We keep losing orders from couples doing up a shared bathroom, because we have no double-sink vanity. I want one that reads as traditional black painted furniture on legs, with a pale top that a hot hair iron won't mark and splashes that wipe straight into the basins. It's the trade's 60 inch size: 1524 mm wide overall, give or take 3. Keep it within 610 mm of the wall, knobs included, with the top 850 to 950 mm up. Two people wash side by side, so at least 750 mm between basin centres and bowls at least 350 mm wide. They need cupboard room for bottles and drawers for small things, 15 kg to a drawer. Drawers should come out at least 400 mm and doors should open square.

The fitter supplies the faucets: three holes of 35 mm on a 203 mm spread, G1/2 supplies. Waste goes to a 1 1/4 inch trap. Pipes leave the wall behind each basin, anywhere in a 300 mm square centred 600 mm above the floor. Floors can be 10 mm out of level, and the wall may be drilled. With the plug shut and a tap running at 8 l/min it mustn't overflow. The top has to take 1000 N on a patch 100 mm square, anywhere, from someone leaning. A leg should survive a 400 N knock near the floor. It must not tip when a 25 kg child hangs on an open drawer. Two fitters bring it in on a trolley, so 115 kg at most without faucets.

We'll make about 1,000 a year, at a middle price. We're a joinery with a panel router and a spray booth. We don't work stone, china or metal, and there's nobody spare to fit parts to each other by hand.

**Design reasoning**

**Where the basins leave room**

The width is fixed, so I start by dividing it. A 1504 mm case under a 1524 mm top leaves 10 mm of overhang at each end. With 52 mm corner posts there are 1400 mm between them.

Drawers could go at the outer ends, with the basins together in the middle. Two stacks 272 mm wide inside, with their dividers, would leave two bays of about 400 mm. The basin centres would then lie little more than 400 mm apart, against the 750 mm asked. With one stack in the middle, the 1400 mm splits into 272 mm for drawers, two 18 mm dividers, two 525 mm bays and two 21 mm outer stiles. The basin centres fall 833 mm apart.

Each bowl hangs 191 mm below the top, while the band above the waist rail is only 138 mm high. A drawer there would hit the bowl, so each bay gets a fixed false front above a pair of doors. The stack holds four drawers, and its top one lines up with the false fronts.

Hung on the dividers, an inner door opened square would put its knob 131 mm from the vanity's middle, and the drawer fronts reach 133 mm. The second drawer from the top would then stop at about 200 mm. A hinge restrictor would cure that but stop the door short of square. So the inner doors hang 35 mm further out, on hinge posts beside the dividers, and each door is 240.5 mm wide instead of 258. At 95 degrees their knobs stay 148 mm out, 15 mm clear for play in hinges and fronts.

In depth, a 450 mm slide gives the travel. It starts 27 mm behind the posts' faces and ends 33 mm before the upper back rail, in a case 536 mm deep.

**A top that must not bend**

Laminate or acrylic would scorch under a hair iron. Marble won't, and it is pale, but acid cleaners etch it, and thin marble cracks at roughly 12 to 15 MPa. Under the 1000 N patch I estimate 8 to 11 MPa in a bedded 18 mm marble slab, but 11 to 14 MPa with the whole patch among the tap holes, which leaves no reserve. So the top is pale sintered stone, 20 mm thick, which bears 35 MPa and a hot iron. A stone works cuts it, and the basins hang underneath so that no rim stops the water. At 20 mm the slab weighs 32 kg. At 30 mm it would weigh 47 kg and take the vanity from about 103 kg to about 119 kg, over the limit.

Sintered stone is brittle too, so the case has to be much stiffer than the stone. The front is the difficult place. A beech top rail 26 mm high and 18 mm thick, alone over a 525 mm bay, would sag 1000 x 525³ / (48 x 12000 x 26400) = 9.5 mm. A solid sheet under the stone would help, but the basins would cut most of it away. Instead I glue and screw a 12 mm plywood apron behind each false front, joining top rail and waist rail into a girder 184 mm deep. Its bending over the bay is below 0.1 mm. The apron also carries the false front, and a tab below it holds the doors' bumpers.

At the rear, a 6 mm plywood back is glued to two 70 x 20 mm rails and into rebates in the posts. Each plumbing opening is 400 x 360 mm, centred 593 mm above the floor. Four plywood corner blocks brace the case just under the stone.

**Legs, floor and wall**

A leg on a single hanger bolt could turn out of line with its square post. I use two 12 x 60 mm dowels. At 3 MPa in the glue each holds π x 12 x 30 x 3 = 3.4 kN. For a knock from front or back they lie 31 and 11 mm from the neck's edge. With the nearer one pulling in proportion, that gives 3.4 kN x (31 + 11²/31) mm, or about 118 N m. The knock asks for 400 N x 0.158 m = 63 N m.

The levelling glides take more than I first expect. Vanity, full drawers, water and faucets come to about 187 kg, so a front glide carries about 490 N. A 1000 N patch at the corner, centred 50 mm in from both edges, puts 960 N more on it, 1450 N in all. That overloads an M8 glide rated at 100 kg. An M10 one rated at 150 kg or 1470 N would have 20 N in hand, and heavy bottles in the cupboard would use that up. I use M10 glides rated at 200 kg, with 1960 - 1450 = 510 N to spare. Their 30 mm stud in a 15 mm nut gives 15 mm of lift with the whole nut engaged.

The child adds about 245 N x 0.47 m = 115 N m. I estimate only 68 N m in hand with four loaded drawers out, so it can't be left freestanding. Four 5 x 70 mm screws go through the upper back rail into the wall, 821 mm above the floor. The missing 47 N m loads them with about 14 N each.

**Wood in a wet room**

Legs, front posts and front rails are beech, because they take the knocks and the girder's forces. Back posts, hinge posts, back rails, stiles, mouldings and front frames are pine. Sides, bottom, dividers and back are water-resistant plywood, since MDF swells where a leak gets past the paint at an edge. The sunk panels of the fronts are moisture-resistant MDF, 9 mm thick, which paints smoothly and doesn't move across its width as solid wood would.

At 1,000 a year the router cuts all sheet parts from nested programs. It leaves round inside corners, so notches that take a square neighbour get corner reliefs. Solid parts are planed, crosscut and bored in jigs, with 8 mm dowels setting the positions. That replaces fitting by hand. Frames are run as one moulded section for the doors and a narrower one for the drawers and false fronts, then mitred at the moulded edge and tenoned.

All fronts are inset with 3 mm gaps. A door has about 100 mm of pine across its width, which moves about 1 mm with the seasons. Drawer fronts are screwed through 7 mm holes in their boxes, so each can be shifted about 1.5 mm to even its gaps.

**Bought parts**

Stone, basins, cup hinges, soft-closing slides, knobs, glides, dowels and screws are bought; the fitter brings the drains with the faucets. The slides are rated at 35 kg. Each basin has an overflow whose 36 x 14 mm mouth is centred 32 mm below the rim. With water at the rim it passes 0.6 x 460 mm² x 0.79 m/s, or 13 l/min.

**Order of assembly**

Bottom, dividers, hinge posts, stiles and rails are joined first, and the two ends, each a side with its posts, close the case. Mouldings, aprons, corner blocks, legs and back follow. The case is painted after glue-up, so that glue meets bare wood. Then come glides, slides, false fronts, doors and drawers. Last, the top goes on in silicone with its basins already clipped beneath. On site the fitter levels the vanity, screws it to the wall with the drawers out, and fits drains and faucets.

**Check against the brief**

- Width: met, 1526 mm over the side mouldings, which stand 1 mm past the stone at each end.
- Reach from the wall: met, 553 mm to the door knobs.
- Height: met, 891 mm, or 906 mm with the glides out by 15 mm.
- Mass: met by estimate, about 103 kg: stone 32, basins 10, fittings 7, wood and board about 54.
- Basins: met, 833 mm between centres and 394 mm wide.
- Hair iron, and splashes wiped into the basins: met by the stone and the undermounted bowls.
- Faucets and waste: met, 35 mm holes at 101.6 mm pitch and a 1 1/4 inch tailpiece.
- Pipes: met for the supplies, also with the case raised by 15 mm. Missed for a waste pipe high in the square: the tailpiece ends 546 mm above the floor, and even cut short it can't drain to a pipe above about 640 mm, where the drain's wider body ends. Will the buyer keep the waste at 600 mm or lower, which leaves 40 mm for the trap's inlet? No useful bowl drains to 750 mm.
- Floor 10 mm out: met, 15 mm of lift.
- Overflow: 13 l/min against 8 on paper, to be tested.
- Drawers: met, 15 kg on 35 kg slides and 450 mm of travel, also with the inner doors fully open, whose knobs clear the drawer fronts by 15 mm.
- Doors: met, 95 degrees.
- Bottles: met, two cupboards with 708 - 191 - 20 = 497 mm of height under the bowls, beside the traps.
- 1000 N on the top: to be tested. Against the 14 MPa estimated for thinner marble among the tap holes, the sintered stone has 35 / 14 = 2.5 times the strength. The corner glide has 510 N in hand for bottles in the cupboard.
- Leg knock: met by the sum above.
- Child on a drawer: met for tipping, only with the wall screws in. Missed for the slides, which a child on a full drawer may damage. Hung 470 mm out, 25 kg strains them like 25 x 470 / 225 = 52 kg spread in the drawer. With the 15 kg inside that makes 67 kg, against a rating of 35 kg. Heavier slides have to be chosen, and tested with 25 kg on the front of a full drawer; thicker ones would narrow the boxes. The model that follows doesn't have them, and they hold up its release.
- Price: not costed. Sintered stone may cost more than marble. Bought parts, boards and shop hours have to be added up for 1,000 a year, and the sum held against a middle price, before release.

design.py (build123d, millimetres) builds the pieces and their assembly, and ends with product, the parts list, where each made piece names the folder of its shop programs. Its other words: bodies: what moves as one, the first standing still; joins: how the copies of a body hold; joints: a tree, each at 0 in the pose drawn; stops: copies that meet at the end of a range; cables: drawn only; order: each copy with the way it comes from, and how far; show: about six seconds of the product at work; carries: the load of its use; yearly: how many are made in a year; spec: the ratings, loads, sizes and flows of such a product. Part 1 of 2:

FILE: design.py
"""Double-sink vanity, 60 inch: painted case on four legs, four doors, four drawers, stone top."""
import math
from collections import defaultdict

from build123d import *


# Case. Depths count from the face of the front posts, heights from the case's underside.
WIDTH, DEPTH, HEIGHT = 1524, 546, 891
STONE, OVERHANG, LEG_H = 20, 10, 163
CASE_X, CASE_D, CASE_H = WIDTH / 2 - OVERHANG, DEPTH - OVERHANG, HEIGHT - STONE - LEG_H
BOARD, THIN, SHEET = 18, 12, 6
POST, POST_EASE = 52, 2
FACE = 8  # the posts stand this far proud of the front frame
INSIDE = FACE + BOARD  # back of the front frame and of all fronts
POST_X, RAIL_X, SIDE_X = CASE_X - POST / 2, CASE_X - POST, CASE_X - BOARD
RAIL, TOP_RAIL, LOWER_H = 20, 26, 504
WAIST = RAIL + LOWER_H  # underside of the waist rail
UPPER_H = CASE_H - TOP_RAIL - WAIST - RAIL
WAIST_Z, TOP_RAIL_Z, FLOOR_Z = WAIST + RAIL / 2, CASE_H - TOP_RAIL / 2, RAIL - BOARD / 2
STACK_X, OUTER_STILE = 136, 21
BAY_IN, BAY_OUT = STACK_X + BOARD, RAIL_X - OUTER_STILE
BAY_X, DIVIDER_X, OUTER_STILE_X = (BAY_IN + BAY_OUT) / 2, STACK_X + BOARD / 2, RAIL_X - OUTER_STILE / 2
HINGE_POST = 35  # the inner doors hang on posts beside the dividers, so that their knobs clear the drawers
DOOR_IN, HINGE_POST_X = BAY_IN + HINGE_POST, BAY_IN + HINGE_POST / 2
DOORS_X = (DOOR_IN + BAY_OUT) / 2  # where a pair of doors meets
INNER_STILE_D, OUTER_STILE_D = 40, 80  # the outer stiles and hinge posts are deep enough for hinge plates
BACK_RAIL_H, BACK_RAIL_T, BACK_LAP = 70, 20, 22  # the back is glued to its rails and into the posts' rebates, and carries the top's rear
BACK_IN = CASE_D - SHEET - BACK_RAIL_T
PLUMBING_W, PLUMBING_H, PLUMBING_Z, PLUMBING_R = 400, 360, 430, 20  # openings in the back
RELIEF_R, RELIEF_OFF = 6, 4  # routed reliefs in the corners of notches
SUNK_W, SUNK_DEEP, SUNK_R, SUNK_COVE = 32, 5, 6, 4  # sunk panels in the front posts
SUNK_Z = [(18, WAIST - 10), (WAIST + RAIL + 10, CASE_H - 18)]
MOULD_OUT, MOULD_BEAD, MOULD_ROUND = 11, 6, 4  # waist moulding: a bead between two quarter rounds
NECK, NECK_H, NECK_COVE, LEG_ROUND, TAPER_FROM, FOOT = 42, 17, 2, 3, 23, 34
LEG_DOWEL_D, LEG_DOWEL_L, LEG_DOWELS_Y = 12, 60, [-10, 10]  # two dowels hold each leg square to its post
GLIDE_D, GLIDE_H, GLIDE_THREAD, GLIDE_PITCH, GLIDE_STUD = 30, 5, 10, 1.5, 30  # M10 levelling glide, screwed right in; it lifts its corner by up to 15
GLIDE_NUT_D, GLIDE_NUT_L, GLIDE_FLANGE, GLIDE_FLANGE_T = 13, 15, 22, 1  # its nut, whose flange carries the foot
WALL_SCREWS_X, WALL_SCREW_Z, WALL_CLEAR, PLUG_L = [-645, -80, 80, 645], CASE_H - 50, 5.5, 40  # against tipping, where a driver passes the basins
APRON_BACK, APRON_SCREWS_X, FALSE_SCREW_X = INSIDE + THIN, [-230, 0, 230], 100  # aprons join top rail and waist rail into a girder under the stone
STOP_L, STOP_DROP, BUMPER_X, BUMPER_DROP, BUMPER_H = 156, 18, 18, 10, 2  # the doors' stop, a tab of the apron
BRACE_IN, BRACE_OUT, BRACE_END, BRACE_SCREW = 122, 170, 192, 176  # corner blocks, along each wall
BRACE_Z = CASE_H - BOARD / 2

# Joints
DOWEL_D, DOWEL_L, IN_FACE, IN_EDGE, HALVED = 8, 30, 12, 20, 16
SIDE_DOWELS_Z = [60 + i * 196 for i in range(4)]
FLOOR_DOWELS_X, FLOOR_DOWELS_Y = [-600, -220, 220, 600], [CASE_D / 2 + i * 168 for i in (-1, 0, 1)]
STILE_DOWELS_Y, STILE_DOWELS_Z = [42, 74], [50, 355, 655]
BACK_DOWELS_Z, DIVIDER_DOWEL_Z = [-16, 16], 10  # from the middle of a back rail
BACK_SCREWS_X, BACK_SCREWS_Z = [i * 220 for i in range(-3, 4)], [CASE_H / 3, CASE_H * 2 / 3]
PILOT, PILOT_DEEP, CLEAR, SINK = 2.5, 14, 4, 7  # for 3.5 mm wood screws
SLIDE_PILOT, M4_CLEAR, WASHER_T, WAFER_H = 2.8, 4.5, 1, 1.5
FIT, PLAY = 0.2, 0.5  # a fit for glued grooves and mortises, play where something else locates the piece

# Fronts: frames with a moulded inner edge round a sunk panel
GAP, DOOR_FLAT, DRAWER_FLAT = 3, 38, 26
EDGE_W, EDGE_BEVEL, EDGE_DROP = 12, 3.5, 5
PANEL_T, TONGUE, TONGUE_L, GROOVE = 9, 4.5, 5, 6
TENON_T, TENON_L, TENON_SHOULDER = 6, 18, 4
HINGE_BEVEL = 2  # lets the hinge edge swing past the frame
DOOR_W, DOOR_H = (BAY_OUT - DOOR_IN - 3 * GAP) / 2, LOWER_H - 2 * GAP
FALSE_W, DRAWER_W = BAY_OUT - BAY_IN - 2 * GAP, 2 * (STACK_X - GAP)
LOW_H, HIGH_H = UPPER_H - 2 * GAP, (LOWER_H - 4 * GAP) / 3
DOOR_Z, UPPER_Z = RAIL + LOWER_H / 2, WAIST + RAIL + UPPER_H / 2
DRAWERS_Z = [DOOR_Z + i * (HIGH_H + GAP) for i in (-1, 0, 1)] + [UPPER_Z]
DOOR_KNOB_UP = 146  # above the door's middle
FRONT_SCREW_X, FRONT_SCREW_IN, FRONT_HOLE = 70, 22, 7  # wide holes in the box let a drawer's front be set to its gaps
KNOB_D, KNOB_H, KNOB_HEAD, KNOB_RIM, KNOB_COVE, KNOB_NECK, KNOB_FOOT, KNOB_FOOT_H = 30, 25, 6, 2, 2.5, 9, 16, 1.5
KNOB_THREAD, KNOB_THREAD_L = 4, 14  # M4

# Concealed cup hinge, 35 mm, inset
CUP_D, CUP_DEEP, CUP_FLANGE, CUP_SHEET, CUP_AT, CUP_SCREWS, CUP_SCREW_AT = 35, 11.5, 62, 1.2, 26.5, 48, 32.5
PLATE_AT, PLATE_SCREWS, PLATE_T, HINGE_HOLE, PIN_IN, PIN_AT = 37, 32, 5, 4.2, 8.6, 11.8
CUP_BORE = CUP_D + 0.3  # 35.1 once it is painted
HINGES_UP, DOOR_OPENS = [-(HIGH_H + GAP), HIGH_H + GAP], 95
PLATE_PILOTS = [(INSIDE + PLATE_AT, DOOR_Z + up + s * PLATE_SCREWS / 2) for up in HINGES_UP for s in (-1, 1)]

# Ball-bearing slide 45 x 450, soft-close, and the drawer box
SLIDE_L, SLIDE_T, SLIDE_SHEET, SLIDE_BALL, SLIDE_TRACK, SLIDE_HOLE = 450, 12.7, 1.2, 3.5, 7.6, 4.5
SLIDE_H, MIDDLE_H, INNER_H = 45, 37.4, 29.8
CABINET_HOLES, DRAWER_HOLES, SLIDE_BACK = [37, 229, 421], [35, 225, 415], 1
BOX_W, BOX_L, BOX_LESS, BOX_FLOOR, DADO = 2 * (STACK_X - SLIDE_T) - PLAY, SLIDE_L + 2 * SLIDE_BACK, 24, 10, 6

# Top, basins and faucets
STONE_BEVEL, BASIN_Y, TAP_Y, TAP_PITCH = 1.5, 247, CASE_D - 69, 101.6  # 8 in widespread faucet
TAP_HOLE, SHANK_D, SHANK_L, TAP_BODY, TAP_PORT_Z, WATERWAY = 35, 30, 40, 26, -55, 9
INLET_D, INLET_PITCH, INLET_L, INLET_Z = 20.955, 1.814, 20, TAP_PORT_Z - 15  # G1/2 supply thread
SUPPLY_THREAD_L, FERRULE_L, HOSE_D = 12, 20, 12
RING_D, RING_CORD, RING_GROOVE_W, RING_GROOVE_H = 42, 2.5, 3.4, 2  # O-ring under each faucet foot
BASIN_H, BASIN_WALL, RIM_W, RIM_T = 191, 9, 25, 12
BOWL = [(0, 0, 197, 157), (-50, 3, 186, 147), (-100, 12, 156, 122), (-138, 26, 102, 82), (-155, 40, 40, 36)]  # height, set-back, half axes
DRAIN_Z, DRAIN_Y = BOWL[-1][:2]
OVERFLOW_W, OVERFLOW_T, OVERFLOW_Z, CHAMBER_D, CHAMBER_Z = 40, 14, -32, 54, -175  # a duct in the bowl's front wall, down to a chamber round the drain
OVERFLOW = [(-172, -4), (-159, -57), (-122, -112), (-63, -153), (0, -173), (DRAIN_Y, CHAMBER_Z)]  # its middle line: set-back, height
MOUTH_W, DUCT_WALL, PORT_W, PORT_H = 36, 7, 20, 12  # its mouth under the rim, and the drain's two ports
DRAIN_HOLE, DRAIN_D, DRAIN_FLANGE, DRAIN_FLANGE_T, TAILPIECE = 45, 42, 60, 3, 31.75  # 1 1/4 in lavatory drain
STOPPER_LIFT, GASKET_T, GASKET_SQUEEZE = 6, 3, 0.5
CLIP_T, CLIP_SCREW_OUT, ANCHOR_D, ANCHOR_L = 3, 8, 6, 13
SPOUT = [(0, 12, 0, 33), (0, 50, 3, 28), (14, 98, 25, 24), (40, 128, 55, 21), (74, 140, 92, 20), (105, 130, 128, 20), (123, 108, 155, 21)]  # reach, height, lean, diameter
VALVE_H, LEVER_Z, LEVER_BALL = 14, 73, 18

LEFT, RIGHT, FRONT, BACK, DOWN, UP = (-1, 0, 0), (1, 0, 0), (0, -1, 0), (0, 1, 0), (0, 0, -1), (0, 0, 1)
SIDES = (-1, 1)
ON = (Align.CENTER, Align.CENTER, Align.MIN)
UNDER = (Align.CENTER, Align.CENTER, Align.MAX)
BEHIND = (Align.CENTER, Align.MIN, Align.MIN)


def facing(way, points):
    """Places at the points, with z pointing that way."""
    return [Location(Plane(p, z_dir=way)) for p in points]


def bore(d, depth, face, points, sink=None):
    """Holes at the points, in a face that looks that way."""
    with Locations(facing(face, points)):
        CounterSinkHole(d / 2, sink / 2, depth, 90) if sink else Hole(d / 2, depth)


def turned(*outline):
    """A round body about z from (radius, height) points."""
    with BuildPart() as body:
        with BuildSketch(Plane.XZ):
            Polygon(*outline, align=None)
        revolve(axis=Axis.Z)
    return body.part


# ---- Case

def make_leg():
    ledge, foot = -NECK_H, GLIDE_H - LEG_H
    half = [(NECK / 2, 0), (NECK / 2, ledge + NECK_COVE), (NECK / 2 + NECK_COVE, ledge), (POST / 2, ledge - LEG_ROUND)]
    with BuildSketch() as outline:
        with BuildLine():
            Polyline((0, foot), (0, 0), *half[:2])
            RadiusArc(half[1], half[2], -NECK_COVE)
            RadiusArc(half[2], half[3], LEG_ROUND)
            Polyline(half[3], (POST / 2, -TAPER_FROM), (FOOT / 2, foot), (0, foot))
        make_face()
        fillet(outline.vertices().group_by(Axis.Y)[0].sort_by(Axis.X)[-1], LEG_ROUND)
        mirror(about=Plane.YZ)
    with BuildPart() as leg:
        extrude(Plane.XZ * outline.sketch, POST, both=True)
        extrude(Plane.YZ * outline.sketch, POST, both=True, mode=Mode.INTERSECT)
        bore(LEG_DOWEL_D, LEG_DOWEL_L / 2 + 1, UP, [(0, y, 0) for y in LEG_DOWELS_Y])
        bore(GLIDE_NUT_D, GLIDE_STUD + 2, DOWN, [(0, 0, foot)])
    return leg.part


def post_blank(side, to_side, rail_dowels):
    """A corner post, bored for the dowels of the side panel, the rails and the leg."""
    with BuildPart() as post:
        Box(POST, POST, CASE_H, align=ON)
        bore(DOWEL_D, HALVED, (0, to_side, 0), [(side * (POST - BOARD) / 2, to_side * POST / 2, z) for z in SIDE_DOWELS_Z])
        bore(DOWEL_D, HALVED, (-side, 0, 0), [(-side * POST / 2, y, z) for y, z in rail_dowels])
        bore(LEG_DOWEL_D, LEG_DOWEL_L / 2 + 1, DOWN, [(0, y, 0) for y in LEG_DOWELS_Y])
    return post.part


FRONT_RAIL_ENDS = [(FACE + BOARD / 2, z) for z in (RAIL / 2, WAIST_Z, TOP_RAIL_Z)]
BACK_RAILS_Z = [BACK_RAIL_H / 2, CASE_H - BACK_RAIL_H / 2]
BACK_RAIL_ENDS = [(BACK_IN + BACK_RAIL_T / 2, z + up) for z in BACK_RAILS_Z for up in BACK_DOWELS_Z]


def make_front_post(side):
    with BuildPart() as post:
        add(post_blank(side, 1, [(y - POST / 2, z) for y, z in FRONT_RAIL_ENDS]))
        fillet(post.edges().filter_by(Axis.Z).group_by(Axis.Y)[0], POST_EASE)
        with BuildSketch(Plane.XZ.offset(POST / 2)):
            for low, high in SUNK_Z:
                with Locations((0, (low + high) / 2)):
                    RectangleRounded(SUNK_W, high - low, SUNK_R)
        extrude(amount=-SUNK_DEEP, mode=Mode.SUBTRACT)
        fillet(post.faces().filter_by(Plane.XZ).group_by(Axis.Y)[1].edges(), SUNK_COVE)
    return post.part


def make_back_post(side):
    with BuildPart() as post:
        add(post_blank(side, -1, [(y - CASE_D + POST / 2, z) for y, z in BACK_RAIL_ENDS]))
        with Locations((-side * (POST - BACK_LAP) / 2, POST / 2 - SHEET, 0)):
            Box(BACK_LAP, SHEET, CASE_H, align=BEHIND, mode=Mode.SUBTRACT)
        bore(PILOT, PILOT_DEEP + 1, BACK, [(-side * (POST - BACK_LAP) / 2, POST / 2 - SHEET, z) for z in BACK_SCREWS_Z])
    return post.part


def make_side(side):
    inward, x = (-side, 0, 0), -side * BOARD / 2
    with BuildPart() as panel:
        with Locations((0, POST, 0)):
            Box(BOARD, CASE_D - 2 * POST, CASE_H, align=BEHIND)
        bore(DOWEL_D, HALVED, FRONT, [(0, POST, z) for z in SIDE_DOWELS_Z])
        bore(DOWEL_D, HALVED, BACK, [(0, CASE_D - POST, z) for z in SIDE_DOWELS_Z])
        bore(DOWEL_D, IN_FACE, inward, [(x, y, FLOOR_Z) for y in FLOOR_DOWELS_Y])
        bore(PILOT, PILOT_DEEP, inward, [(x, y, BRACE_Z) for y in (APRON_BACK + BRACE_SCREW, BACK_IN - BRACE_SCREW)])
    return panel.part


def make_bottom():
    tongue = CASE_D - 2 * (POST + PLAY)
    with BuildPart() as board:
        with BuildSketch():
            with Locations((0, CASE_D / 2)):
                Rectangle(2 * RAIL_X, BACK_IN - INSIDE)
                Rectangle(2 * SIDE_X, tongue)
                with GridLocations(2 * (RAIL_X + RELIEF_OFF), tongue + 2 * RELIEF_OFF, 2, 2):
                    Circle(RELIEF_R, mode=Mode.SUBTRACT)
        extrude(amount=BOARD / 2, both=True)
        bore(DOWEL_D, IN_EDGE, FRONT, [(x, INSIDE, 0) for x in FLOOR_DOWELS_X])
        bore(DOWEL_D, IN_EDGE, BACK, [(x, BACK_IN, 0) for x in FLOOR_DOWELS_X])
        for s in SIDES:
            bore(DOWEL_D, IN_EDGE, (s, 0, 0), [(s * SIDE_X, y, 0) for y in FLOOR_DOWELS_Y])
            bore(DOWEL_D, IN_FACE, UP, [(s * DIVIDER_X, y, BOARD / 2) for y in FLOOR_DOWELS_Y])
            bore(DOWEL_D, IN_FACE, UP, [(s * x, y, BOARD / 2) for x in (HINGE_POST_X, OUTER_STILE_X) for y in STILE_DOWELS_Y])
    return board.part


DIVIDER_DOWELS_Z = [BACK_RAILS_Z[0] + DIVIDER_DOWEL_Z, BACK_RAILS_Z[1] - DIVIDER_DOWEL_Z]


def make_divider():
    front, notch = FACE + INNER_STILE_D, CASE_H - 2 * (BACK_RAIL_H + PLAY)
    with BuildPart() as board:
        with BuildSketch(Plane.YZ):
            with Locations((front, RAIL)):
                Rectangle(BACK_IN - front, CASE_H - RAIL, align=Align.MIN)
            with Locations((BACK_IN, BACK_RAIL_H + PLAY)):
                Rectangle(BACK_RAIL_T, notch, align=Align.MIN)
            with Locations([(BACK_IN + RELIEF_OFF, CASE_H / 2 + s * (notch / 2 + RELIEF_OFF)) for s in SIDES]):
                Circle(RELIEF_R, mode=Mode.SUBTRACT)
        extrude(amount=BOARD / 2, both=True)
        bore(DOWEL_D, HALVED, FRONT, [(0, front, z) for z in STILE_DOWELS_Z])
        bore(DOWEL_D, IN_EDGE, BACK, [(0, BACK_IN, z) for z in DIVIDER_DOWELS_Z])
        bore(DOWEL_D, IN_EDGE, DOWN, [(0, y, RAIL) for y in FLOOR_DOWELS_Y])
        bore(PILOT, PILOT_DEEP + 1, BACK, [(0, CASE_D - SHEET, z) for z in BACK_SCREWS_Z])
        bore(SLIDE_PILOT, BOARD, RIGHT, [(BOARD / 2, INSIDE + SLIDE_BACK + y, z) for y in CABINET_HOLES for z in DRAWERS_Z])
    return board.part


LAPS = [(WAIST, RAIL + FIT), (CASE_H - TOP_RAIL, TOP_RAIL)]  # foot and height of the rails' housings


def lapped_stile(width, depth):
    with BuildPart() as stile:
        with Locations((0, FACE, RAIL)):
            Box(width, depth, CASE_H - RAIL, align=BEHIND)
        for z, height in LAPS:
            with Locations((0, FACE, z)):
                Box(width, BOARD, height, align=BEHIND, mode=Mode.SUBTRACT)
    return stile.part


def make_inner_stile():
    with BuildPart() as stile:
        add(lapped_stile(BOARD, INNER_STILE_D))
        bore(DOWEL_D, HALVED, BACK, [(0, FACE + INNER_STILE_D, z) for z in STILE_DOWELS_Z])
    return stile.part


def make_outer_stile():
    with BuildPart() as stile:
        add(lapped_stile(OUTER_STILE, OUTER_STILE_D))
        bore(DOWEL_D, IN_EDGE, DOWN, [(0, y, RAIL) for y in STILE_DOWELS_Y])
        bore(PILOT, OUTER_STILE, RIGHT, [(OUTER_STILE / 2, y, z) for y, z in PLATE_PILOTS])
    return stile.part


def make_hinge_post():
    """Stands between the bottom and the waist rail, against a divider."""
    with BuildPart() as post:
        with Locations((0, FACE, RAIL)):
            Box(HINGE_POST, OUTER_STILE_D, LOWER_H, align=BEHIND)
        bore(DOWEL_D, IN_EDGE, DOWN, [(0, y, RAIL) for y in STILE_DOWELS_Y])
        bore(PILOT, HINGE_POST, RIGHT, [(HINGE_POST / 2, y, z) for y, z in PLATE_PILOTS])
    return post.part


def case_rail(thickness, height, dowels_z=(0,)):
    with BuildPart() as rail:
        Box(2 * RAIL_X, thickness, height)
        for s in SIDES:
            bore(DOWEL_D, HALVED, (s, 0, 0), [(s * RAIL_X, 0, z) for z in dowels_z])
    return rail.part


APRON_PILOTS_X = [bay * BAY_X + x for bay in SIDES for x in APRON_SCREWS_X]


def make_bottom_rail():
    with BuildPart() as rail:
        add(case_rail(BOARD, RAIL))
        bore(DOWEL_D, IN_FACE, BACK, [(x, BOARD / 2, FLOOR_Z - RAIL / 2) for x in FLOOR_DOWELS_X])
    return rail.part


def make_waist_rail():
    with BuildPart() as rail:
        add(case_rail(BOARD, RAIL))
        bore(PILOT, PILOT_DEEP, BACK, [(x, BOARD / 2, 0) for x in APRON_PILOTS_X])
    return rail.part


def make_top_rail():
    with BuildPart() as rail:
        add(case_rail(BOARD, TOP_RAIL))
        bore(PILOT, PILOT_DEEP, BACK, [(x, BOARD / 2, 0) for x in APRON_PILOTS_X])
        bore(PILOT, PILOT_DEEP, BACK, [(s * (SIDE_X - BRACE_SCREW), BOARD / 2, BRACE_Z - TOP_RAIL_Z) for s in SIDES])
    return rail.part


def back_rail(dowel_z):
    with BuildPart() as rail:
        add(case_rail(BACK_RAIL_T, BACK_RAIL_H, BACK_DOWELS_Z))
        bore(DOWEL_D, IN_FACE, FRONT, [(s * DIVIDER_X, -BACK_RAIL_T / 2, dowel_z) for s in SIDES])
        bore(PILOT, PILOT_DEEP + 1, BACK, [(x, BACK_RAIL_T / 2, 0) for x in BACK_SCREWS_X])
    return rail.part


def make_lower_back_rail():
    with BuildPart() as rail:
        add(back_rail(DIVIDER_DOWEL_Z))
        bore(DOWEL_D, IN_FACE, FRONT, [(x, -BACK_RAIL_T / 2, FLOOR_Z - BACK_RAILS_Z[0]) for x in FLOOR_DOWELS_X])
    return rail.part


def make_upper_back_rail():
    with BuildPart() as rail:
        add(back_rail(-DIVIDER_DOWEL_Z))
        bore(PILOT, PILOT_DEEP, FRONT, [(s * (SIDE_X - BRACE_SCREW), -BACK_RAIL_T / 2, BRACE_Z - BACK_RAILS_Z[1]) for s in SIDES])
        bore(WALL_CLEAR, BACK_RAIL_T, FRONT, [(x, -BACK_RAIL_T / 2, WALL_SCREW_Z - BACK_RAILS_Z[1]) for x in WALL_SCREWS_X])
    return rail.part


BACK_SCREWS = [(x, z) for x in BACK_SCREWS_X for z in BACK_RAILS_Z] + [
    (s * x, z) for s in SIDES for x in (DIVIDER_X, RAIL_X + BACK_LAP / 2) for z in BACK_SCREWS_Z]

def make_back():
    with BuildPart() as board:
        with BuildSketch(Plane.XZ):
            Rectangle(2 * (RAIL_X + BACK_LAP - PLAY), CASE_H, align=(Align.CENTER, Align.MIN))
            with Locations([(s * BAY_X, PLUMBING_Z) for s in SIDES]):
                RectangleRounded(PLUMBING_W, PLUMBING_H, PLUMBING_R, mode=Mode.SUBTRACT)
        extrude(amount=SHEET)
        bore(CLEAR, SHEET, BACK, [(x, 0, z) for x, z in BACK_SCREWS], SINK)
        bore(WALL_CLEAR, SHEET, BACK, [(x, 0, WALL_SCREW_Z) for x in WALL_SCREWS_X])
    return board.part


BRACE_SCREWS = [(BACK, (BRACE_SCREW, THIN, 0)), (RIGHT, (THIN, BRACE_SCREW, 0))]


def make_corner_block():
    half = [(BRACE_IN, 0), (BRACE_END, 0), (BRACE_END, THIN), (BRACE_OUT - THIN, THIN)]
    with BuildPart() as block:
        with BuildSketch() as outline:
            Polygon(*half, *[(y, x) for x, y in reversed(half)], align=None)
            fillet([v for v in outline.vertices() if math.isclose(v.X + v.Y, BRACE_OUT)], RELIEF_R)
        extrude(amount=BOARD / 2, both=True)
        for face, point in BRACE_SCREWS:
            bore(CLEAR, THIN, face, [point], SINK)
    return block.part


APRON_SCREWS = [(x, z) for x in APRON_SCREWS_X for z in (WAIST_Z, TOP_RAIL_Z)]
FALSE_SCREWS = [(x, UPPER_Z + s * (LOW_H / 2 - FRONT_SCREW_IN)) for x in (-FALSE_SCREW_X, FALSE_SCREW_X) for s in SIDES]

def make_apron():
    """Fits either bay. It carries the false front, and its tab is rebated for the doors' bumpers."""
    with BuildPart() as apron:
        with BuildSketch(Plane.XZ) as outline:
            with Locations((0, WAIST)):
                Rectangle(BAY_OUT - BAY_IN - 2 * PLAY, CASE_H - WAIST, align=(Align.CENTER, Align.MIN))
                Rectangle(STOP_L, 2 * STOP_DROP)
            fillet(outline.vertices().sort_by_distance((0, WAIST))[:2], RELIEF_R)
        extrude(amount=-THIN)
        with Locations((0, 0, WAIST)):
            Box(2 * STOP_L, 2 * BUMPER_H, STOP_DROP, align=UNDER, mode=Mode.SUBTRACT)
        bore(CLEAR, THIN, BACK, [(x, THIN, z) for x, z in APRON_SCREWS + FALSE_SCREWS], SINK)
        bore(CLEAR, THIN, BACK, [(s * (SIDE_X - BRACE_SCREW - BAY_X), THIN, BRACE_Z) for s in SIDES])
        bore(M4_CLEAR, THIN, BACK, [(0, THIN, UPPER_Z)])
    return apron.part


def moulding_section():
    """The waist moulding: its back on x = 0, its nose toward -x."""
    step = MOULD_BEAD - MOULD_OUT
    with BuildSketch() as section:
        with BuildLine():
            Polyline((-MOULD_OUT, 0), (0, 0), (0, RAIL / 2), (step + MOULD_ROUND, RAIL / 2))
            RadiusArc((step + MOULD_ROUND, RAIL / 2), (step, MOULD_BEAD), -MOULD_ROUND)
            RadiusArc((step, MOULD_BEAD), (-MOULD_OUT, 0), -MOULD_BEAD)
        make_face()
        mirror(about=Plane.XZ)
    return section.sketch


def moulding(length, start, end):
    """A length along x, measured at its back; the nose runs on past each end by start and end."""
    with BuildPart() as strip:
        extrude(Plane.YZ * moulding_section(), length / 2 + 2 * MOULD_OUT, both=True)
        with BuildSketch():
            Polygon((length / 2, 0), (-length / 2, 0), (-length / 2 - 2 * start, -2 * MOULD_OUT), (length / 2 + 2 * end, -2 * MOULD_OUT), align=None)
        extrude(amount=RAIL, both=True, mode=Mode.INTERSECT)
    return strip.part


def make_front_moulding():
    return moulding(2 * RAIL_X, -MOULD_OUT, -MOULD_OUT)


def make_side_moulding():
    return moulding(CASE_D, MOULD_OUT, 0)


def make_post_moulding():
    """Wraps the post's front and returns along its inner side."""
    with BuildPart() as cap:
        add(moulding(POST, MOULD_OUT, MOULD_OUT))
        with Locations(Location((POST / 2, FACE / 2, 0), (0, 0, 90))):
            add(moulding(FACE, MOULD_OUT, -MOULD_OUT))
        fillet(cap.edges().filter_by(Axis.Z).sort_by_distance((POST / 2, 0, 0))[0], POST_EASE)
    return cap.part


# ---- Fronts. A frame member lies along x, its outer edge on y = 0 and its back on z = 0.

def frame_section(flat, bevel=0):
    """Flat face, then a bevel and a shallow cove down toward the panel's groove."""
    inner, back_lip = flat + EDGE_W, PANEL_T - TONGUE - FIT
    cove = [(inner, BOARD - EDGE_DROP), (flat + EDGE_BEVEL, BOARD - EDGE_BEVEL)]
    groove = [(inner, back_lip), (inner - GROOVE, back_lip), (inner - GROOVE, PANEL_T), (inner, PANEL_T)]
    with BuildSketch() as section:
        with BuildLine():
            Polyline(cove[1], (flat, BOARD), (0, BOARD), (0, 0), (inner, 0), *groove, cove[0])
            TangentArc(*cove, tangent=(-1, 0))
        make_face()
        if bevel:
            chamfer(section.vertices().sort_by_distance((0, BOARD))[0], bevel)
    return section.sketch


def frame_stile(height, flat, bevel=0):
    """The moulded edge is cut away and mitred at each end, over an open mortise."""
    foot = height / 2 - flat
    with BuildPart() as stile:
        extrude(Plane.YZ * frame_section(flat, bevel), height / 2, both=True)
        with BuildSketch():
            Polygon((foot, flat), (height, flat), (height, flat + EDGE_W), (foot - EDGE_W, flat + EDGE_W), align=None)
            mirror(about=Plane.YZ)
        extrude(amount=BOARD, mode=Mode.SUBTRACT)
        with BuildSketch(Plane.XZ.offset(-flat)):
            with GridLocations(height, 0, 2, 1), Locations((0, BOARD / 2)):
                SlotCenterToCenter(2 * (flat - TENON_SHOULDER), TENON_T)
        extrude(amount=TENON_L + FIT, mode=Mode.SUBTRACT)
    return stile.part


def frame_rail(width, flat, screws_x=()):
    shoulder = width / 2 - flat
    with BuildPart() as rail:
        extrude(Plane.YZ * frame_section(flat), shoulder, both=True)
        with BuildSketch():
            Polygon((shoulder, flat), (shoulder, flat + EDGE_W), (shoulder - EDGE_W, flat + EDGE_W), align=None)
            mirror(about=Plane.YZ)
        extrude(amount=BOARD, mode=Mode.SUBTRACT)
        with Locations((0, 0, BOARD / 2)):
            Box(2 * (shoulder + TENON_L), flat - TENON_SHOULDER, TENON_T - FIT, align=(Align.CENTER, Align.MIN, Align.CENTER))
        for x in screws_x:
            bore(PILOT, PILOT_DEEP, DOWN, [(x, FRONT_SCREW_IN, 0)])
    return rail.part


def frame_panel(width, height, flat, knob=True):
    """Flush with the frame's back, with a tongue all round."""
    w, h = width - 2 * (flat + EDGE_W), height - 2 * (flat + EDGE_W)
    with BuildPart() as panel:
        Box(w - 1, h - 1, PANEL_T, align=ON)
        with Locations((0, 0, PANEL_T)):
            Box(w + 2 * TONGUE_L, h + 2 * TONGUE_L, TONGUE, align=UNDER)
        if knob:
            Hole(M4_CLEAR / 2)
    return panel.part


def make_hinge_stile():
    with BuildPart() as stile:
        add(frame_stile(DOOR_H, DOOR_FLAT, HINGE_BEVEL))
        bore(CUP_BORE, CUP_DEEP + PLAY, DOWN, [(x, CUP_AT - GAP, 0) for x in HINGES_UP])  # for 35 mm hinge cups
        bore(PILOT, PILOT_DEEP + PLAY, DOWN, [(x + s * CUP_SCREWS / 2, CUP_SCREW_AT - GAP, 0) for x in HINGES_UP for s in SIDES])
    return stile.part


def make_knob_stile(hinged):
    with BuildPart() as stile:
        add(frame_stile(DOOR_H, DOOR_FLAT))
        bore(M4_CLEAR, BOARD, UP, [(-hinged * DOOR_KNOB_UP, DOOR_FLAT / 2, BOARD)])
    return stile.part


def make_door_rail():
    return frame_rail(DOOR_W, DOOR_FLAT)


def make_door_panel():
    return frame_panel(DOOR_W, DOOR_H, DOOR_FLAT, knob=False)


def make_front_stile(height):
    return frame_stile(height, DRAWER_FLAT)


def make_false_front_rail():
    return frame_rail(FALSE_W, DRAWER_FLAT, (-FALSE_SCREW_X, FALSE_SCREW_X))


def make_drawer_top_rail():
    return frame_rail(DRAWER_W, DRAWER_FLAT, (-FRONT_SCREW_X, FRONT_SCREW_X))


def make_drawer_bottom_rail():
    return frame_rail(DRAWER_W, DRAWER_FLAT)


def make_front_panel(width, height):
    return frame_panel(width, height, DRAWER_FLAT)


# ---- Drawer boxes, each wall along x with its inner face on z = 0

def box_wall(length, height):
    with BuildPart() as wall:
        Box(length, height - BOX_LESS, THIN, align=UNDER)
        with Locations((0, BOX_FLOOR - (height - BOX_LESS - SHEET - FIT) / 2)):
            Box(length, SHEET + FIT, DADO, align=UNDER, mode=Mode.SUBTRACT)
    return wall.part


def make_box_side(height):
    with BuildPart() as wall:
        add(box_wall(BOX_L, height))
        with GridLocations(BOX_L - 2 * THIN + DADO - FIT, 0, 2, 1):
            Box(DADO + FIT, height, DADO, align=UNDER, mode=Mode.SUBTRACT)
        bore(SLIDE_PILOT, THIN, UP, [(x - SLIDE_L / 2, 0, 0) for x in DRAWER_HOLES])
    return wall.part


def make_box_back(height):
    inside = BOX_W - 2 * THIN
    with BuildPart() as wall:
        add(box_wall(inside + 2 * (DADO - FIT), height))
        with GridLocations(inside + DADO, 0, 2, 1), Locations((0, 0, -DADO)):
            Box(DADO, height, THIN, align=UNDER, mode=Mode.SUBTRACT)
    return wall.part


def make_box_front(height):
    with BuildPart() as wall:
        add(make_box_back(height))
        bore(FRONT_HOLE, THIN, UP, [(0, 0, 0), *[(s * FRONT_SCREW_X, height / 2 - FRONT_SCREW_IN, 0) for s in SIDES]])
    return wall.part


def make_box_bottom():
    less = 2 * (THIN - TONGUE_L)
    with BuildPart() as board:
        Box(BOX_W - less, BOX_L - less, SHEET, align=ON)
    return board.part


# ---- Bought: fasteners and fittings

def make_dowel(d, length):
    with BuildPart() as dowel:  # drawn without its glue flutes
        Cylinder(d / 2, length)
        chamfer(dowel.edges().filter_by(GeomType.CIRCLE), 1)
    return dowel.part


def make_wood_screw(d, length):
    with BuildPart() as screw:
        add(turned((0, 0), (0, -length), (0.15, -length), (d / 2, 1.2 * d - length), (d / 2, -d / 2), (d, 0)))
        for turn in (0, 90):
            Box(d, 0.2 * d, 0.6 * d, rotation=(0, 0, turn), mode=Mode.SUBTRACT)
    return screw.part


def make_wafer_screw(d, length, head):
    """A wood screw whose low, wide head bears flat on z = 0."""
    with BuildPart() as screw:
        add(turned((0, WAFER_H), (0, -length), (0.15, -length), (d / 2, 0.8 * d - length), (d / 2, 0), (head / 2, 0), (head / 2, WAFER_H / 2), (head / 3, WAFER_H)))
        with Locations((0, 0, WAFER_H)):
            for turn in (0, 90):
                Box(d, 0.2 * d, 0.6 * d, rotation=(0, 0, turn), mode=Mode.SUBTRACT)
    return screw.part


def make_pan_screw(d, length):
    with BuildPart() as screw:
        Cylinder(d, 0.77 * d, align=ON)
        fillet(screw.edges().sort_by(Axis.Z)[-1], 0.4 * d)
        Cylinder(d / 2, length, align=UNDER)
        with Locations((0, 0, 0.77 * d)):
            for turn in (0, 90):
                Box(d, 0.2 * d, 0.8 * d, rotation=(0, 0, turn), mode=Mode.SUBTRACT)
    return screw.part


def make_washer():
    return turned((2.15, 0), (6, 0), (6, WASHER_T), (2.15, WASHER_T))


def make_glide_nut():
    """Its flange bears on z = 0."""
    with BuildPart() as nut:  # the barrel's knurl is left undrawn
        Cylinder(GLIDE_FLANGE / 2, GLIDE_FLANGE_T, align=ON)
        Cylinder(GLIDE_NUT_D / 2, GLIDE_NUT_L - GLIDE_FLANGE_T, align=UNDER)
        Hole(GLIDE_THREAD / 2)
    return nut.part


def make_glide():
    """A base, fluted for the fingers, on a stud that points to -z."""
    with BuildPart() as glide:
        Cylinder(GLIDE_D / 2, GLIDE_H - GLIDE_FLANGE_T, align=ON)
        fillet(glide.edges().sort_by(Axis.Z)[-1], 1)
        with PolarLocations(GLIDE_D / 2 + 1, 12):
            Hole(2.5)
        Cylinder(GLIDE_THREAD / 2, GLIDE_STUD, align=UNDER)
    return glide.part


def make_wall_plug():
    return turned((2, 0), (5, 0), (5, 1), (4, 1), (4, PLUG_L - 5), (3, PLUG_L), (2, PLUG_L))


def make_bumper():
    return turned((0, 0), (0, -BUMPER_H), (3.35, -BUMPER_H), (4, 0))


def make_hinge_arm():
    """Its plate seats on z = 0; the door's back lies on x = 0."""
    neck = PIN_AT + 11
    with BuildPart() as arm:
        with BuildSketch():
            with Locations((PLATE_AT, 0)):
                SlotOverall(PLATE_SCREWS + 14, 14, rotation=90)
                Rectangle(38, 16)
        extrude(amount=PLATE_T)
        bore(HINGE_HOLE, PLATE_T, UP, [(PLATE_AT, s * PLATE_SCREWS / 2, PLATE_T) for s in SIDES], SINK)
        with Locations((PLATE_AT - 3, 0, PLATE_T)):
            Box(46, 13, 10, align=ON)
        with BuildSketch(Plane.XZ):
            Polygon((-PIN_IN - 2.1, neck), (3, neck), (12, 8), (12, 15), (5, neck + 5), (-PIN_IN - 2.1, neck + 5), align=None)
            with Locations((-PIN_IN - 1.35, PIN_AT + 6)):
                Rectangle(1.5, 12)
            with Locations((-PIN_IN, PIN_AT)):
                Circle(1.5)
                Circle(1.03, mode=Mode.SUBTRACT)
        extrude(amount=3.8, both=True)
    return arm.part


def make_hinge_cup():
    with BuildPart() as cup:
        with BuildSketch(Plane.YZ):
            with Locations((0, CUP_AT)):
                Circle(CUP_D / 2 + CUP_SHEET)
            with Locations((0, CUP_SCREW_AT)):
                SlotOverall(CUP_FLANGE, 13)
                with GridLocations(CUP_SCREWS, 0, 2, 1):
                    Circle(HINGE_HOLE / 2, mode=Mode.SUBTRACT)
        extrude(amount=CUP_SHEET)
        with Locations(facing(RIGHT, [(0, 0, CUP_AT)])):
            Cylinder(CUP_D / 2, CUP_DEEP, align=UNDER)
            Hole(CUP_D / 2 - 0.6, CUP_DEEP - 0.5)
        with Locations(facing(BACK, [(-PIN_IN, 0, PIN_AT)])):
            Cylinder(1, 14.8)
    return cup.part


def slide_channel(height, web, lip, turned_in, back, front):
    """One rail of a slide, along -x; the cabinet rail's back lies on z = 0."""
    low, deep = min(web, lip), abs(lip - web)
    with BuildPart() as rail:
        with BuildSketch(Plane.YZ.offset(back)):
            with Locations((0, low + deep / 2)):
                Rectangle(height, deep)
                Rectangle(height - 2 * SLIDE_SHEET, deep - 2 * SLIDE_SHEET, mode=Mode.SUBTRACT)
            with Locations((0, lip)):
                Rectangle(height - 2 * (SLIDE_SHEET + turned_in), deep, mode=Mode.SUBTRACT)
        extrude(amount=front - back)
    return rail.part


def ball_rows(x, outer, inner):
    return facing(RIGHT, [(x, s * (outer + inner - 2 * SLIDE_SHEET) / 4, SLIDE_TRACK) for s in SIDES])


def make_cabinet_rail():
    with BuildPart() as rail:
        add(slide_channel(SLIDE_H, 0, SLIDE_T - 1.8, 1.5, -SLIDE_L, 0))
        with Locations(ball_rows(0, SLIDE_H, MIDDLE_H)):
            Hole(SLIDE_BALL / 2 + 0.05)
        with Locations((SLIDE_SHEET / 2 - SLIDE_L, 0, 0)):
            Box(SLIDE_SHEET, SLIDE_H / 3, SLIDE_T - 3, align=ON)
        bore(SLIDE_HOLE, SLIDE_T, UP, [(-x, 0, 0) for x in CABINET_HOLES])
    return rail.part


def make_middle_rail():
    with BuildPart() as rail:
        add(slide_channel(MIDDLE_H, 3.4, SLIDE_T - 1.4, 1.5, 3 - SLIDE_L, -1))
        bore(10, SLIDE_T, UP, [(-x, 0, 0) for x in CABINET_HOLES])
        with Locations(ball_rows(-0.74 * SLIDE_L, SLIDE_H, MIDDLE_H) + ball_rows(-0.26 * SLIDE_L, MIDDLE_H, INNER_H)):
            Cylinder(SLIDE_BALL / 2, 0.44 * SLIDE_L)  # rows of balls
    return rail.part


def make_drawer_rail():
    with BuildPart() as rail:  # as fitted: the slide gives by half of the box's play
        add(slide_channel(INNER_H, SLIDE_T + PLAY / 2, 5.2, 0, 3 - SLIDE_L, 0))
        with Locations(ball_rows(0, MIDDLE_H, INNER_H)):
            Hole(SLIDE_BALL / 2 + 0.05)
        bore(SLIDE_HOLE, SLIDE_T, UP, [(-x, 0, SLIDE_T + PLAY / 2) for x in DRAWER_HOLES])
    return rail.part


# ---- Bought: knobs, top, basins, drains and faucets

def make_knob():
    foot, neck, under = KNOB_FOOT / 2, KNOB_NECK / 2, KNOB_H - KNOB_HEAD
    rim = KNOB_D / 2 - KNOB_RIM
    with BuildPart() as knob:
        with BuildSketch(Plane.XZ) as outline:
            with BuildLine():
                Polyline((0, KNOB_H), (0, 0), (foot, 0), (foot, KNOB_FOOT_H))
                TangentArc((neck, KNOB_H / 3), (foot, KNOB_FOOT_H), tangent=(0, -1))
                Polyline((neck, KNOB_H / 3), (neck, under), (rim, under))
                edge = JernArc((rim, under), (1, 0), KNOB_RIM, 158)
                TangentArc(edge @ 1, (0, KNOB_H), tangent=edge % 1)
            make_face()
            fillet(outline.vertices().sort_by_distance((neck, under))[0], KNOB_COVE)
        revolve(axis=Axis.Z)
        bore(KNOB_THREAD, KNOB_THREAD_L, DOWN, [(0, 0, 0)])
    return knob.part


def clip_places():
    """Four clip screws round a basin's rim, with x pointing away from it."""
    a, b = BOWL[0][2] + RIM_W, BOWL[0][3] + RIM_W
    spots = [(sx * a * math.sqrt(0.5), sy * b * math.sqrt(0.5), math.atan2(sy * a, sx * b)) for sx in SIDES for sy in SIDES]
    return [Location((x, y, 0), (0, 0, math.degrees(turn))) * Pos(CLIP_SCREW_OUT, 0, 0) for x, y, turn in spots]


ANCHORS = [Pos(s * BAY_X, BASIN_Y, 0) * place for s in SIDES for place in clip_places()]


def make_top():
    with BuildPart() as top:
        with Locations((0, -OVERHANG, 0)):
            Box(WIDTH, DEPTH, STONE, align=BEHIND)
        with BuildSketch():
            with Locations([(s * BAY_X, BASIN_Y) for s in SIDES]):
                Ellipse(*BOWL[0][2:])
        extrude(amount=STONE, mode=Mode.SUBTRACT)
        chamfer(top.edges().group_by(Axis.Z)[-1], STONE_BEVEL)
        bore(TAP_HOLE, STONE, UP, [(s * BAY_X + i * TAP_PITCH, TAP_Y, STONE) for s in SIDES for i in (-1, 0, 1)])
        bore(ANCHOR_D, ANCHOR_L, DOWN, [place.position for place in ANCHORS])  # bonded M6 anchors, drawn as threads in the stone
    return top.part


def bowl(wall):
    with BuildPart() as body:
        for z, y, a, b in BOWL:
            with BuildSketch(Plane((0, y, z * (1 - wall / DRAIN_Z)))):
                Ellipse(a + wall, b + wall)
        loft()
    return body.part


def overflow(wall, start=0):
    """The duct with a wall round it, from so far along its middle line."""
    with BuildPart() as duct:
        with BuildLine(Plane.YZ) as middle:
            Spline(*OVERFLOW)
        path = middle.edge().trim(start, 1)
        with BuildSketch(Plane(path @ 0, x_dir=RIGHT, z_dir=path % 0)):
            SlotOverall(OVERFLOW_W + 2 * wall, OVERFLOW_T + 2 * wall)
        sweep(path=path)
    return duct.part


def make_basin():
    with BuildPart() as basin:
        add(bowl(BASIN_WALL))
        with BuildSketch():
            Ellipse(BOWL[0][2] + RIM_W, BOWL[0][3] + RIM_W)
        extrude(amount=-RIM_T)
        with Locations((0, DRAIN_Y, -BASIN_H)):
            Cylinder(DRAIN_FLANGE / 2 + 4, BASIN_H + DRAIN_Z - 1, align=ON)
        add(overflow(DUCT_WALL))
        add([bowl(0), overflow(0, 0.05)], mode=Mode.SUBTRACT)
        with BuildSketch(Plane.XZ):  # the overflow's mouth
            with Locations((0, OVERFLOW_Z)):
                SlotOverall(MOUTH_W, OVERFLOW_T)
        extrude(amount=BOWL[0][3] + BASIN_WALL, mode=Mode.SUBTRACT)
        with Locations((0, DRAIN_Y, CHAMBER_Z)):
            Cylinder(CHAMBER_D / 2, OVERFLOW_T + 2, mode=Mode.SUBTRACT)
        with Locations((0, DRAIN_Y, DRAIN_Z)):
            CounterBoreHole(DRAIN_HOLE / 2, DRAIN_FLANGE / 2 + 0.5, DRAIN_FLANGE_T + GASKET_T - GASKET_SQUEEZE, BASIN_H + DRAIN_Z)
    return basin.part


def make_basin_clip():
    """The heel bears on the stone at z = 0, the toe under the rim."""
    low = -RIM_T - CLIP_T
    with BuildPart() as clip:
        with BuildSketch(Plane.XZ):
            Polygon((-20, low), (14, low), (14, 0), (14 - CLIP_T, 0), (14 - CLIP_T, -RIM_T), (-20, -RIM_T), align=None)
        extrude(amount=10, both=True)
        Hole(ANCHOR_D / 2 + 0.3)
    return clip.part

def make_drain():
    outer, inner, tail = DRAIN_D / 2, DRAIN_D / 2 - 2.5, TAILPIECE / 2
    with BuildPart() as drain:
        add(turned((inner, 0), (inner, -66), (tail - 1, -72), (tail - 1, -170), (tail, -170), (tail, -74), (outer, -70),
                   (outer, -DRAIN_FLANGE_T), (DRAIN_FLANGE / 2, -DRAIN_FLANGE_T), (DRAIN_FLANGE / 2, 0)))
        with Locations((0, 0, CHAMBER_Z - DRAIN_Z)):
            Box(PORT_W, DRAIN_D, PORT_H, mode=Mode.SUBTRACT)
        with Locations((0, 0, -16)):
            Box(2 * inner + 1, 3, 20, align=UNDER)
            Cylinder(6, 20, align=UNDER)
        Hole(4.05)
    return drain.part


def make_stopper():
    with BuildPart() as stopper:
        add(turned((0, 5), (0, -46), (4, -46), (4, 0), (26, 0), (26, 2), (16, 4.2)))
    return stopper.part


def make_drain_gasket():
    return turned((DRAIN_D / 2, 0), (DRAIN_FLANGE / 2, 0), (DRAIN_FLANGE / 2, GASKET_T), (DRAIN_D / 2, GASKET_T))


def make_faucet_ring():
    with BuildPart() as ring:
        Torus((RING_D + RING_CORD) / 2, RING_CORD / 2)
    return ring.part


def make_back_nut(d):
    with BuildPart() as nut:
        Cylinder(d / 2 + 9, 2, align=UNDER)
        with BuildSketch():
            RegularPolygon(d / 2 + 4, 6, major_radius=False)
        extrude(amount=-10)
        Hole(d / 2)
    return nut.part

def faucet_base():
    """Flared foot on the stone, threaded shank through it, and the body for the hoses below."""
    with BuildPart() as base:
        with BuildSketch(Plane.XZ):
            with BuildLine():
                Polyline((19, VALVE_H), (0, VALVE_H), (0, INLET_Z), (TAP_BODY / 2, INLET_Z), (TAP_BODY / 2, -SHANK_L),
                         (SHANK_D / 2, -SHANK_L), (SHANK_D / 2, 0), (27, 0), (27, 2))
                RadiusArc((27, 2), (19, VALVE_H), 14)
            make_face()
            with Locations(((RING_D + RING_CORD) / 2, RING_GROOVE_H / 2)):
                Rectangle(RING_GROOVE_W, RING_GROOVE_H, mode=Mode.SUBTRACT)
        revolve(axis=Axis.Z)
    return base.part


def spout_tube(d=None):
    with BuildPart() as tube:
        for reach, height, lean, size in SPOUT:
            with BuildSketch(Plane(Location((0, -reach, height), (lean, 0, 0)))):
                Circle((d or size) / 2)
        loft()
    return tube.part


def make_spout():
    reach, height, lean, size = SPOUT[-1]
    with BuildPart() as spout:
        add(faucet_base())
        add(spout_tube())
        add(spout_tube(WATERWAY), mode=Mode.SUBTRACT)
        with Locations(Location((0, -reach, height), (lean, 0, 0))):
            add(turned((WATERWAY / 2 + 1, 0), (size / 2 + 1, 0), (size / 2 + 1, 3), (13.5, 6), (13.5, 9), (WATERWAY / 2 + 1, 9)))
        with Locations((0, 0, TAP_PORT_Z)):
            Cylinder(WATERWAY / 2 - 0.5, SPOUT[0][1] - TAP_PORT_Z, align=ON, mode=Mode.SUBTRACT)
        bore(WATERWAY, TAP_BODY, RIGHT, [(0, 0, TAP_PORT_Z)])
    return spout.part


def make_valve():
    with BuildPart() as valve:  # the ceramic cartridge between inlet and outlet, with its stops, is left undrawn
        add(faucet_base())
        Cylinder(4, VALVE_H + 25, align=ON)  # spindle
        with Locations((0, 0, INLET_Z)):
            Cylinder(INLET_D / 2, INLET_L, align=UNDER)
        bore(WATERWAY + 2, INLET_L, DOWN, [(0, 0, INLET_Z - INLET_L)])
        bore(WATERWAY, 10, LEFT, [(-TAP_BODY / 2, 0, TAP_PORT_Z)])
    return valve.part


def make_supply_nut():
    """Swivel nut and ferrule of a supply hose; the inlet's end seats on z = 0."""
    with BuildPart() as nut:  # its sealing washer is left undrawn
        with BuildSketch(Plane.XY.offset(SUPPLY_THREAD_L)):
            RegularPolygon(12, 6, major_radius=False)
        extrude(amount=-SUPPLY_THREAD_L - 4)
        Cylinder(HOSE_D / 2 + 1, FERRULE_L, align=UNDER)
        with Locations((0, 0, SUPPLY_THREAD_L)):
            CounterBoreHole(WATERWAY / 2, INLET_D / 2, SUPPLY_THREAD_L)
    return nut.part


def make_lever():
    with BuildPart() as lever:
        with BuildSketch(Plane.XZ):  # bell
            with BuildLine():
                Polyline((5, LEVER_Z - 4), (0, LEVER_Z - 4), (0, VALVE_H + 0.2), (17, VALVE_H + 0.2))
                Spline((17, VALVE_H + 0.2), (17, 26), (15, 40), (10.5, 48), (10, 53), (6, 60), (7, 64), (5, LEVER_Z - 4))
            make_face()
        revolve(axis=Axis.Z)
        with BuildSketch(Plane.XY.offset(LEVER_Z)):  # baluster arm with a finial at its short end
            with BuildLine():
                ThreePointArc((-21, 0), (-16, 5.5), (-11, 3.5))
                Spline((-11, 3.5), (0, 3.5), (12, 4), (19, 6.5), (27, 3.8), (42, 5), (57, 7.5), (65, 3.5))
                ThreePointArc((65, 3.5), (69, 3.5), (71, 0))
                Line((71, 0), (-21, 0))
            make_face()
        revolve(axis=Axis((0, 0, LEVER_Z), RIGHT))
        with Locations((0, 0, LEVER_Z)):
            Sphere(LEVER_BALL / 2, rotation=(0, 90, 0))
        bore(8.1, 25, DOWN, [(0, 0, VALVE_H)])
    return lever.part


# ---- Assembly: where each copy stands, what it is glued to, and the step that puts it there

CASE = Pos(0, 0, LEG_H)
places, joins, joints, stops, cables = defaultdict(list), [], [], [], []
bodies, slides, aprons, legs = {"case": []}, {}, {}, {}
HAND = {-1: "Left", 1: "Right"}


def copy(piece, place, *glued_to):
    places[piece].append(CASE * place)
    name = f"{piece}-{len(places[piece])}"
    joins.extend([name, other, "glue"] for other in glued_to)
    return name


def put(way, *copies, travel=40):
    return {"put": list(copies), "from": list(way), "travel": travel}


def group(name, steps, way, travel=40):
    """Steps that are done aside, and the step that brings the result in."""
    return [{"group": name, "steps": steps}, put(way, "@" + name, travel=travel)]


def members(steps):
    return [name for step in steps for name in step.get("put") or members(step["steps"]) if name[0] != "@"]


def drive(piece, way, points, *glued_to, travel=35):
    """Fasteners that go in along their own axis, from that way."""
    return put(way, *[copy(piece, place, *glued_to) for place in facing(way, points)], travel=travel)


def dowels(way, points, host, guest, deep=HALVED):
    """Glued so deep into the host, pointing that way toward the guest."""
    return drive("Dowel", way, [Vector(p) + Vector(way) * (HALVED - deep) for p in points], host, guest)


def joint(name, kind, on, at, axis, travel, **words):
    joints.append({"name": name, "type": kind, "on": on, "moves": name, "at": list(Vector(at) + CASE.position), "axis": list(axis), "range": travel, **words})


def hose(*ends):
    cables.append({"d": HOSE_D, "finish": "stainless steel", "through": [["case", list(Vector(at) + CASE.position), list(way)] for at, way in ends]})


def slide_place(s, z):
    return Location(Plane((s * STACK_X, INSIDE + SLIDE_BACK, z), x_dir=FRONT, z_dir=(-s, 0, 0)))


def build_leg(s, y, post):
    leg = legs[s, y] = copy("Leg", Pos(s * POST_X, y, 0), post)
    return [drive("Leg dowel", DOWN, [(s * POST_X, y + at, 0) for at in LEG_DOWELS_Y], post, leg), put(DOWN, leg)]
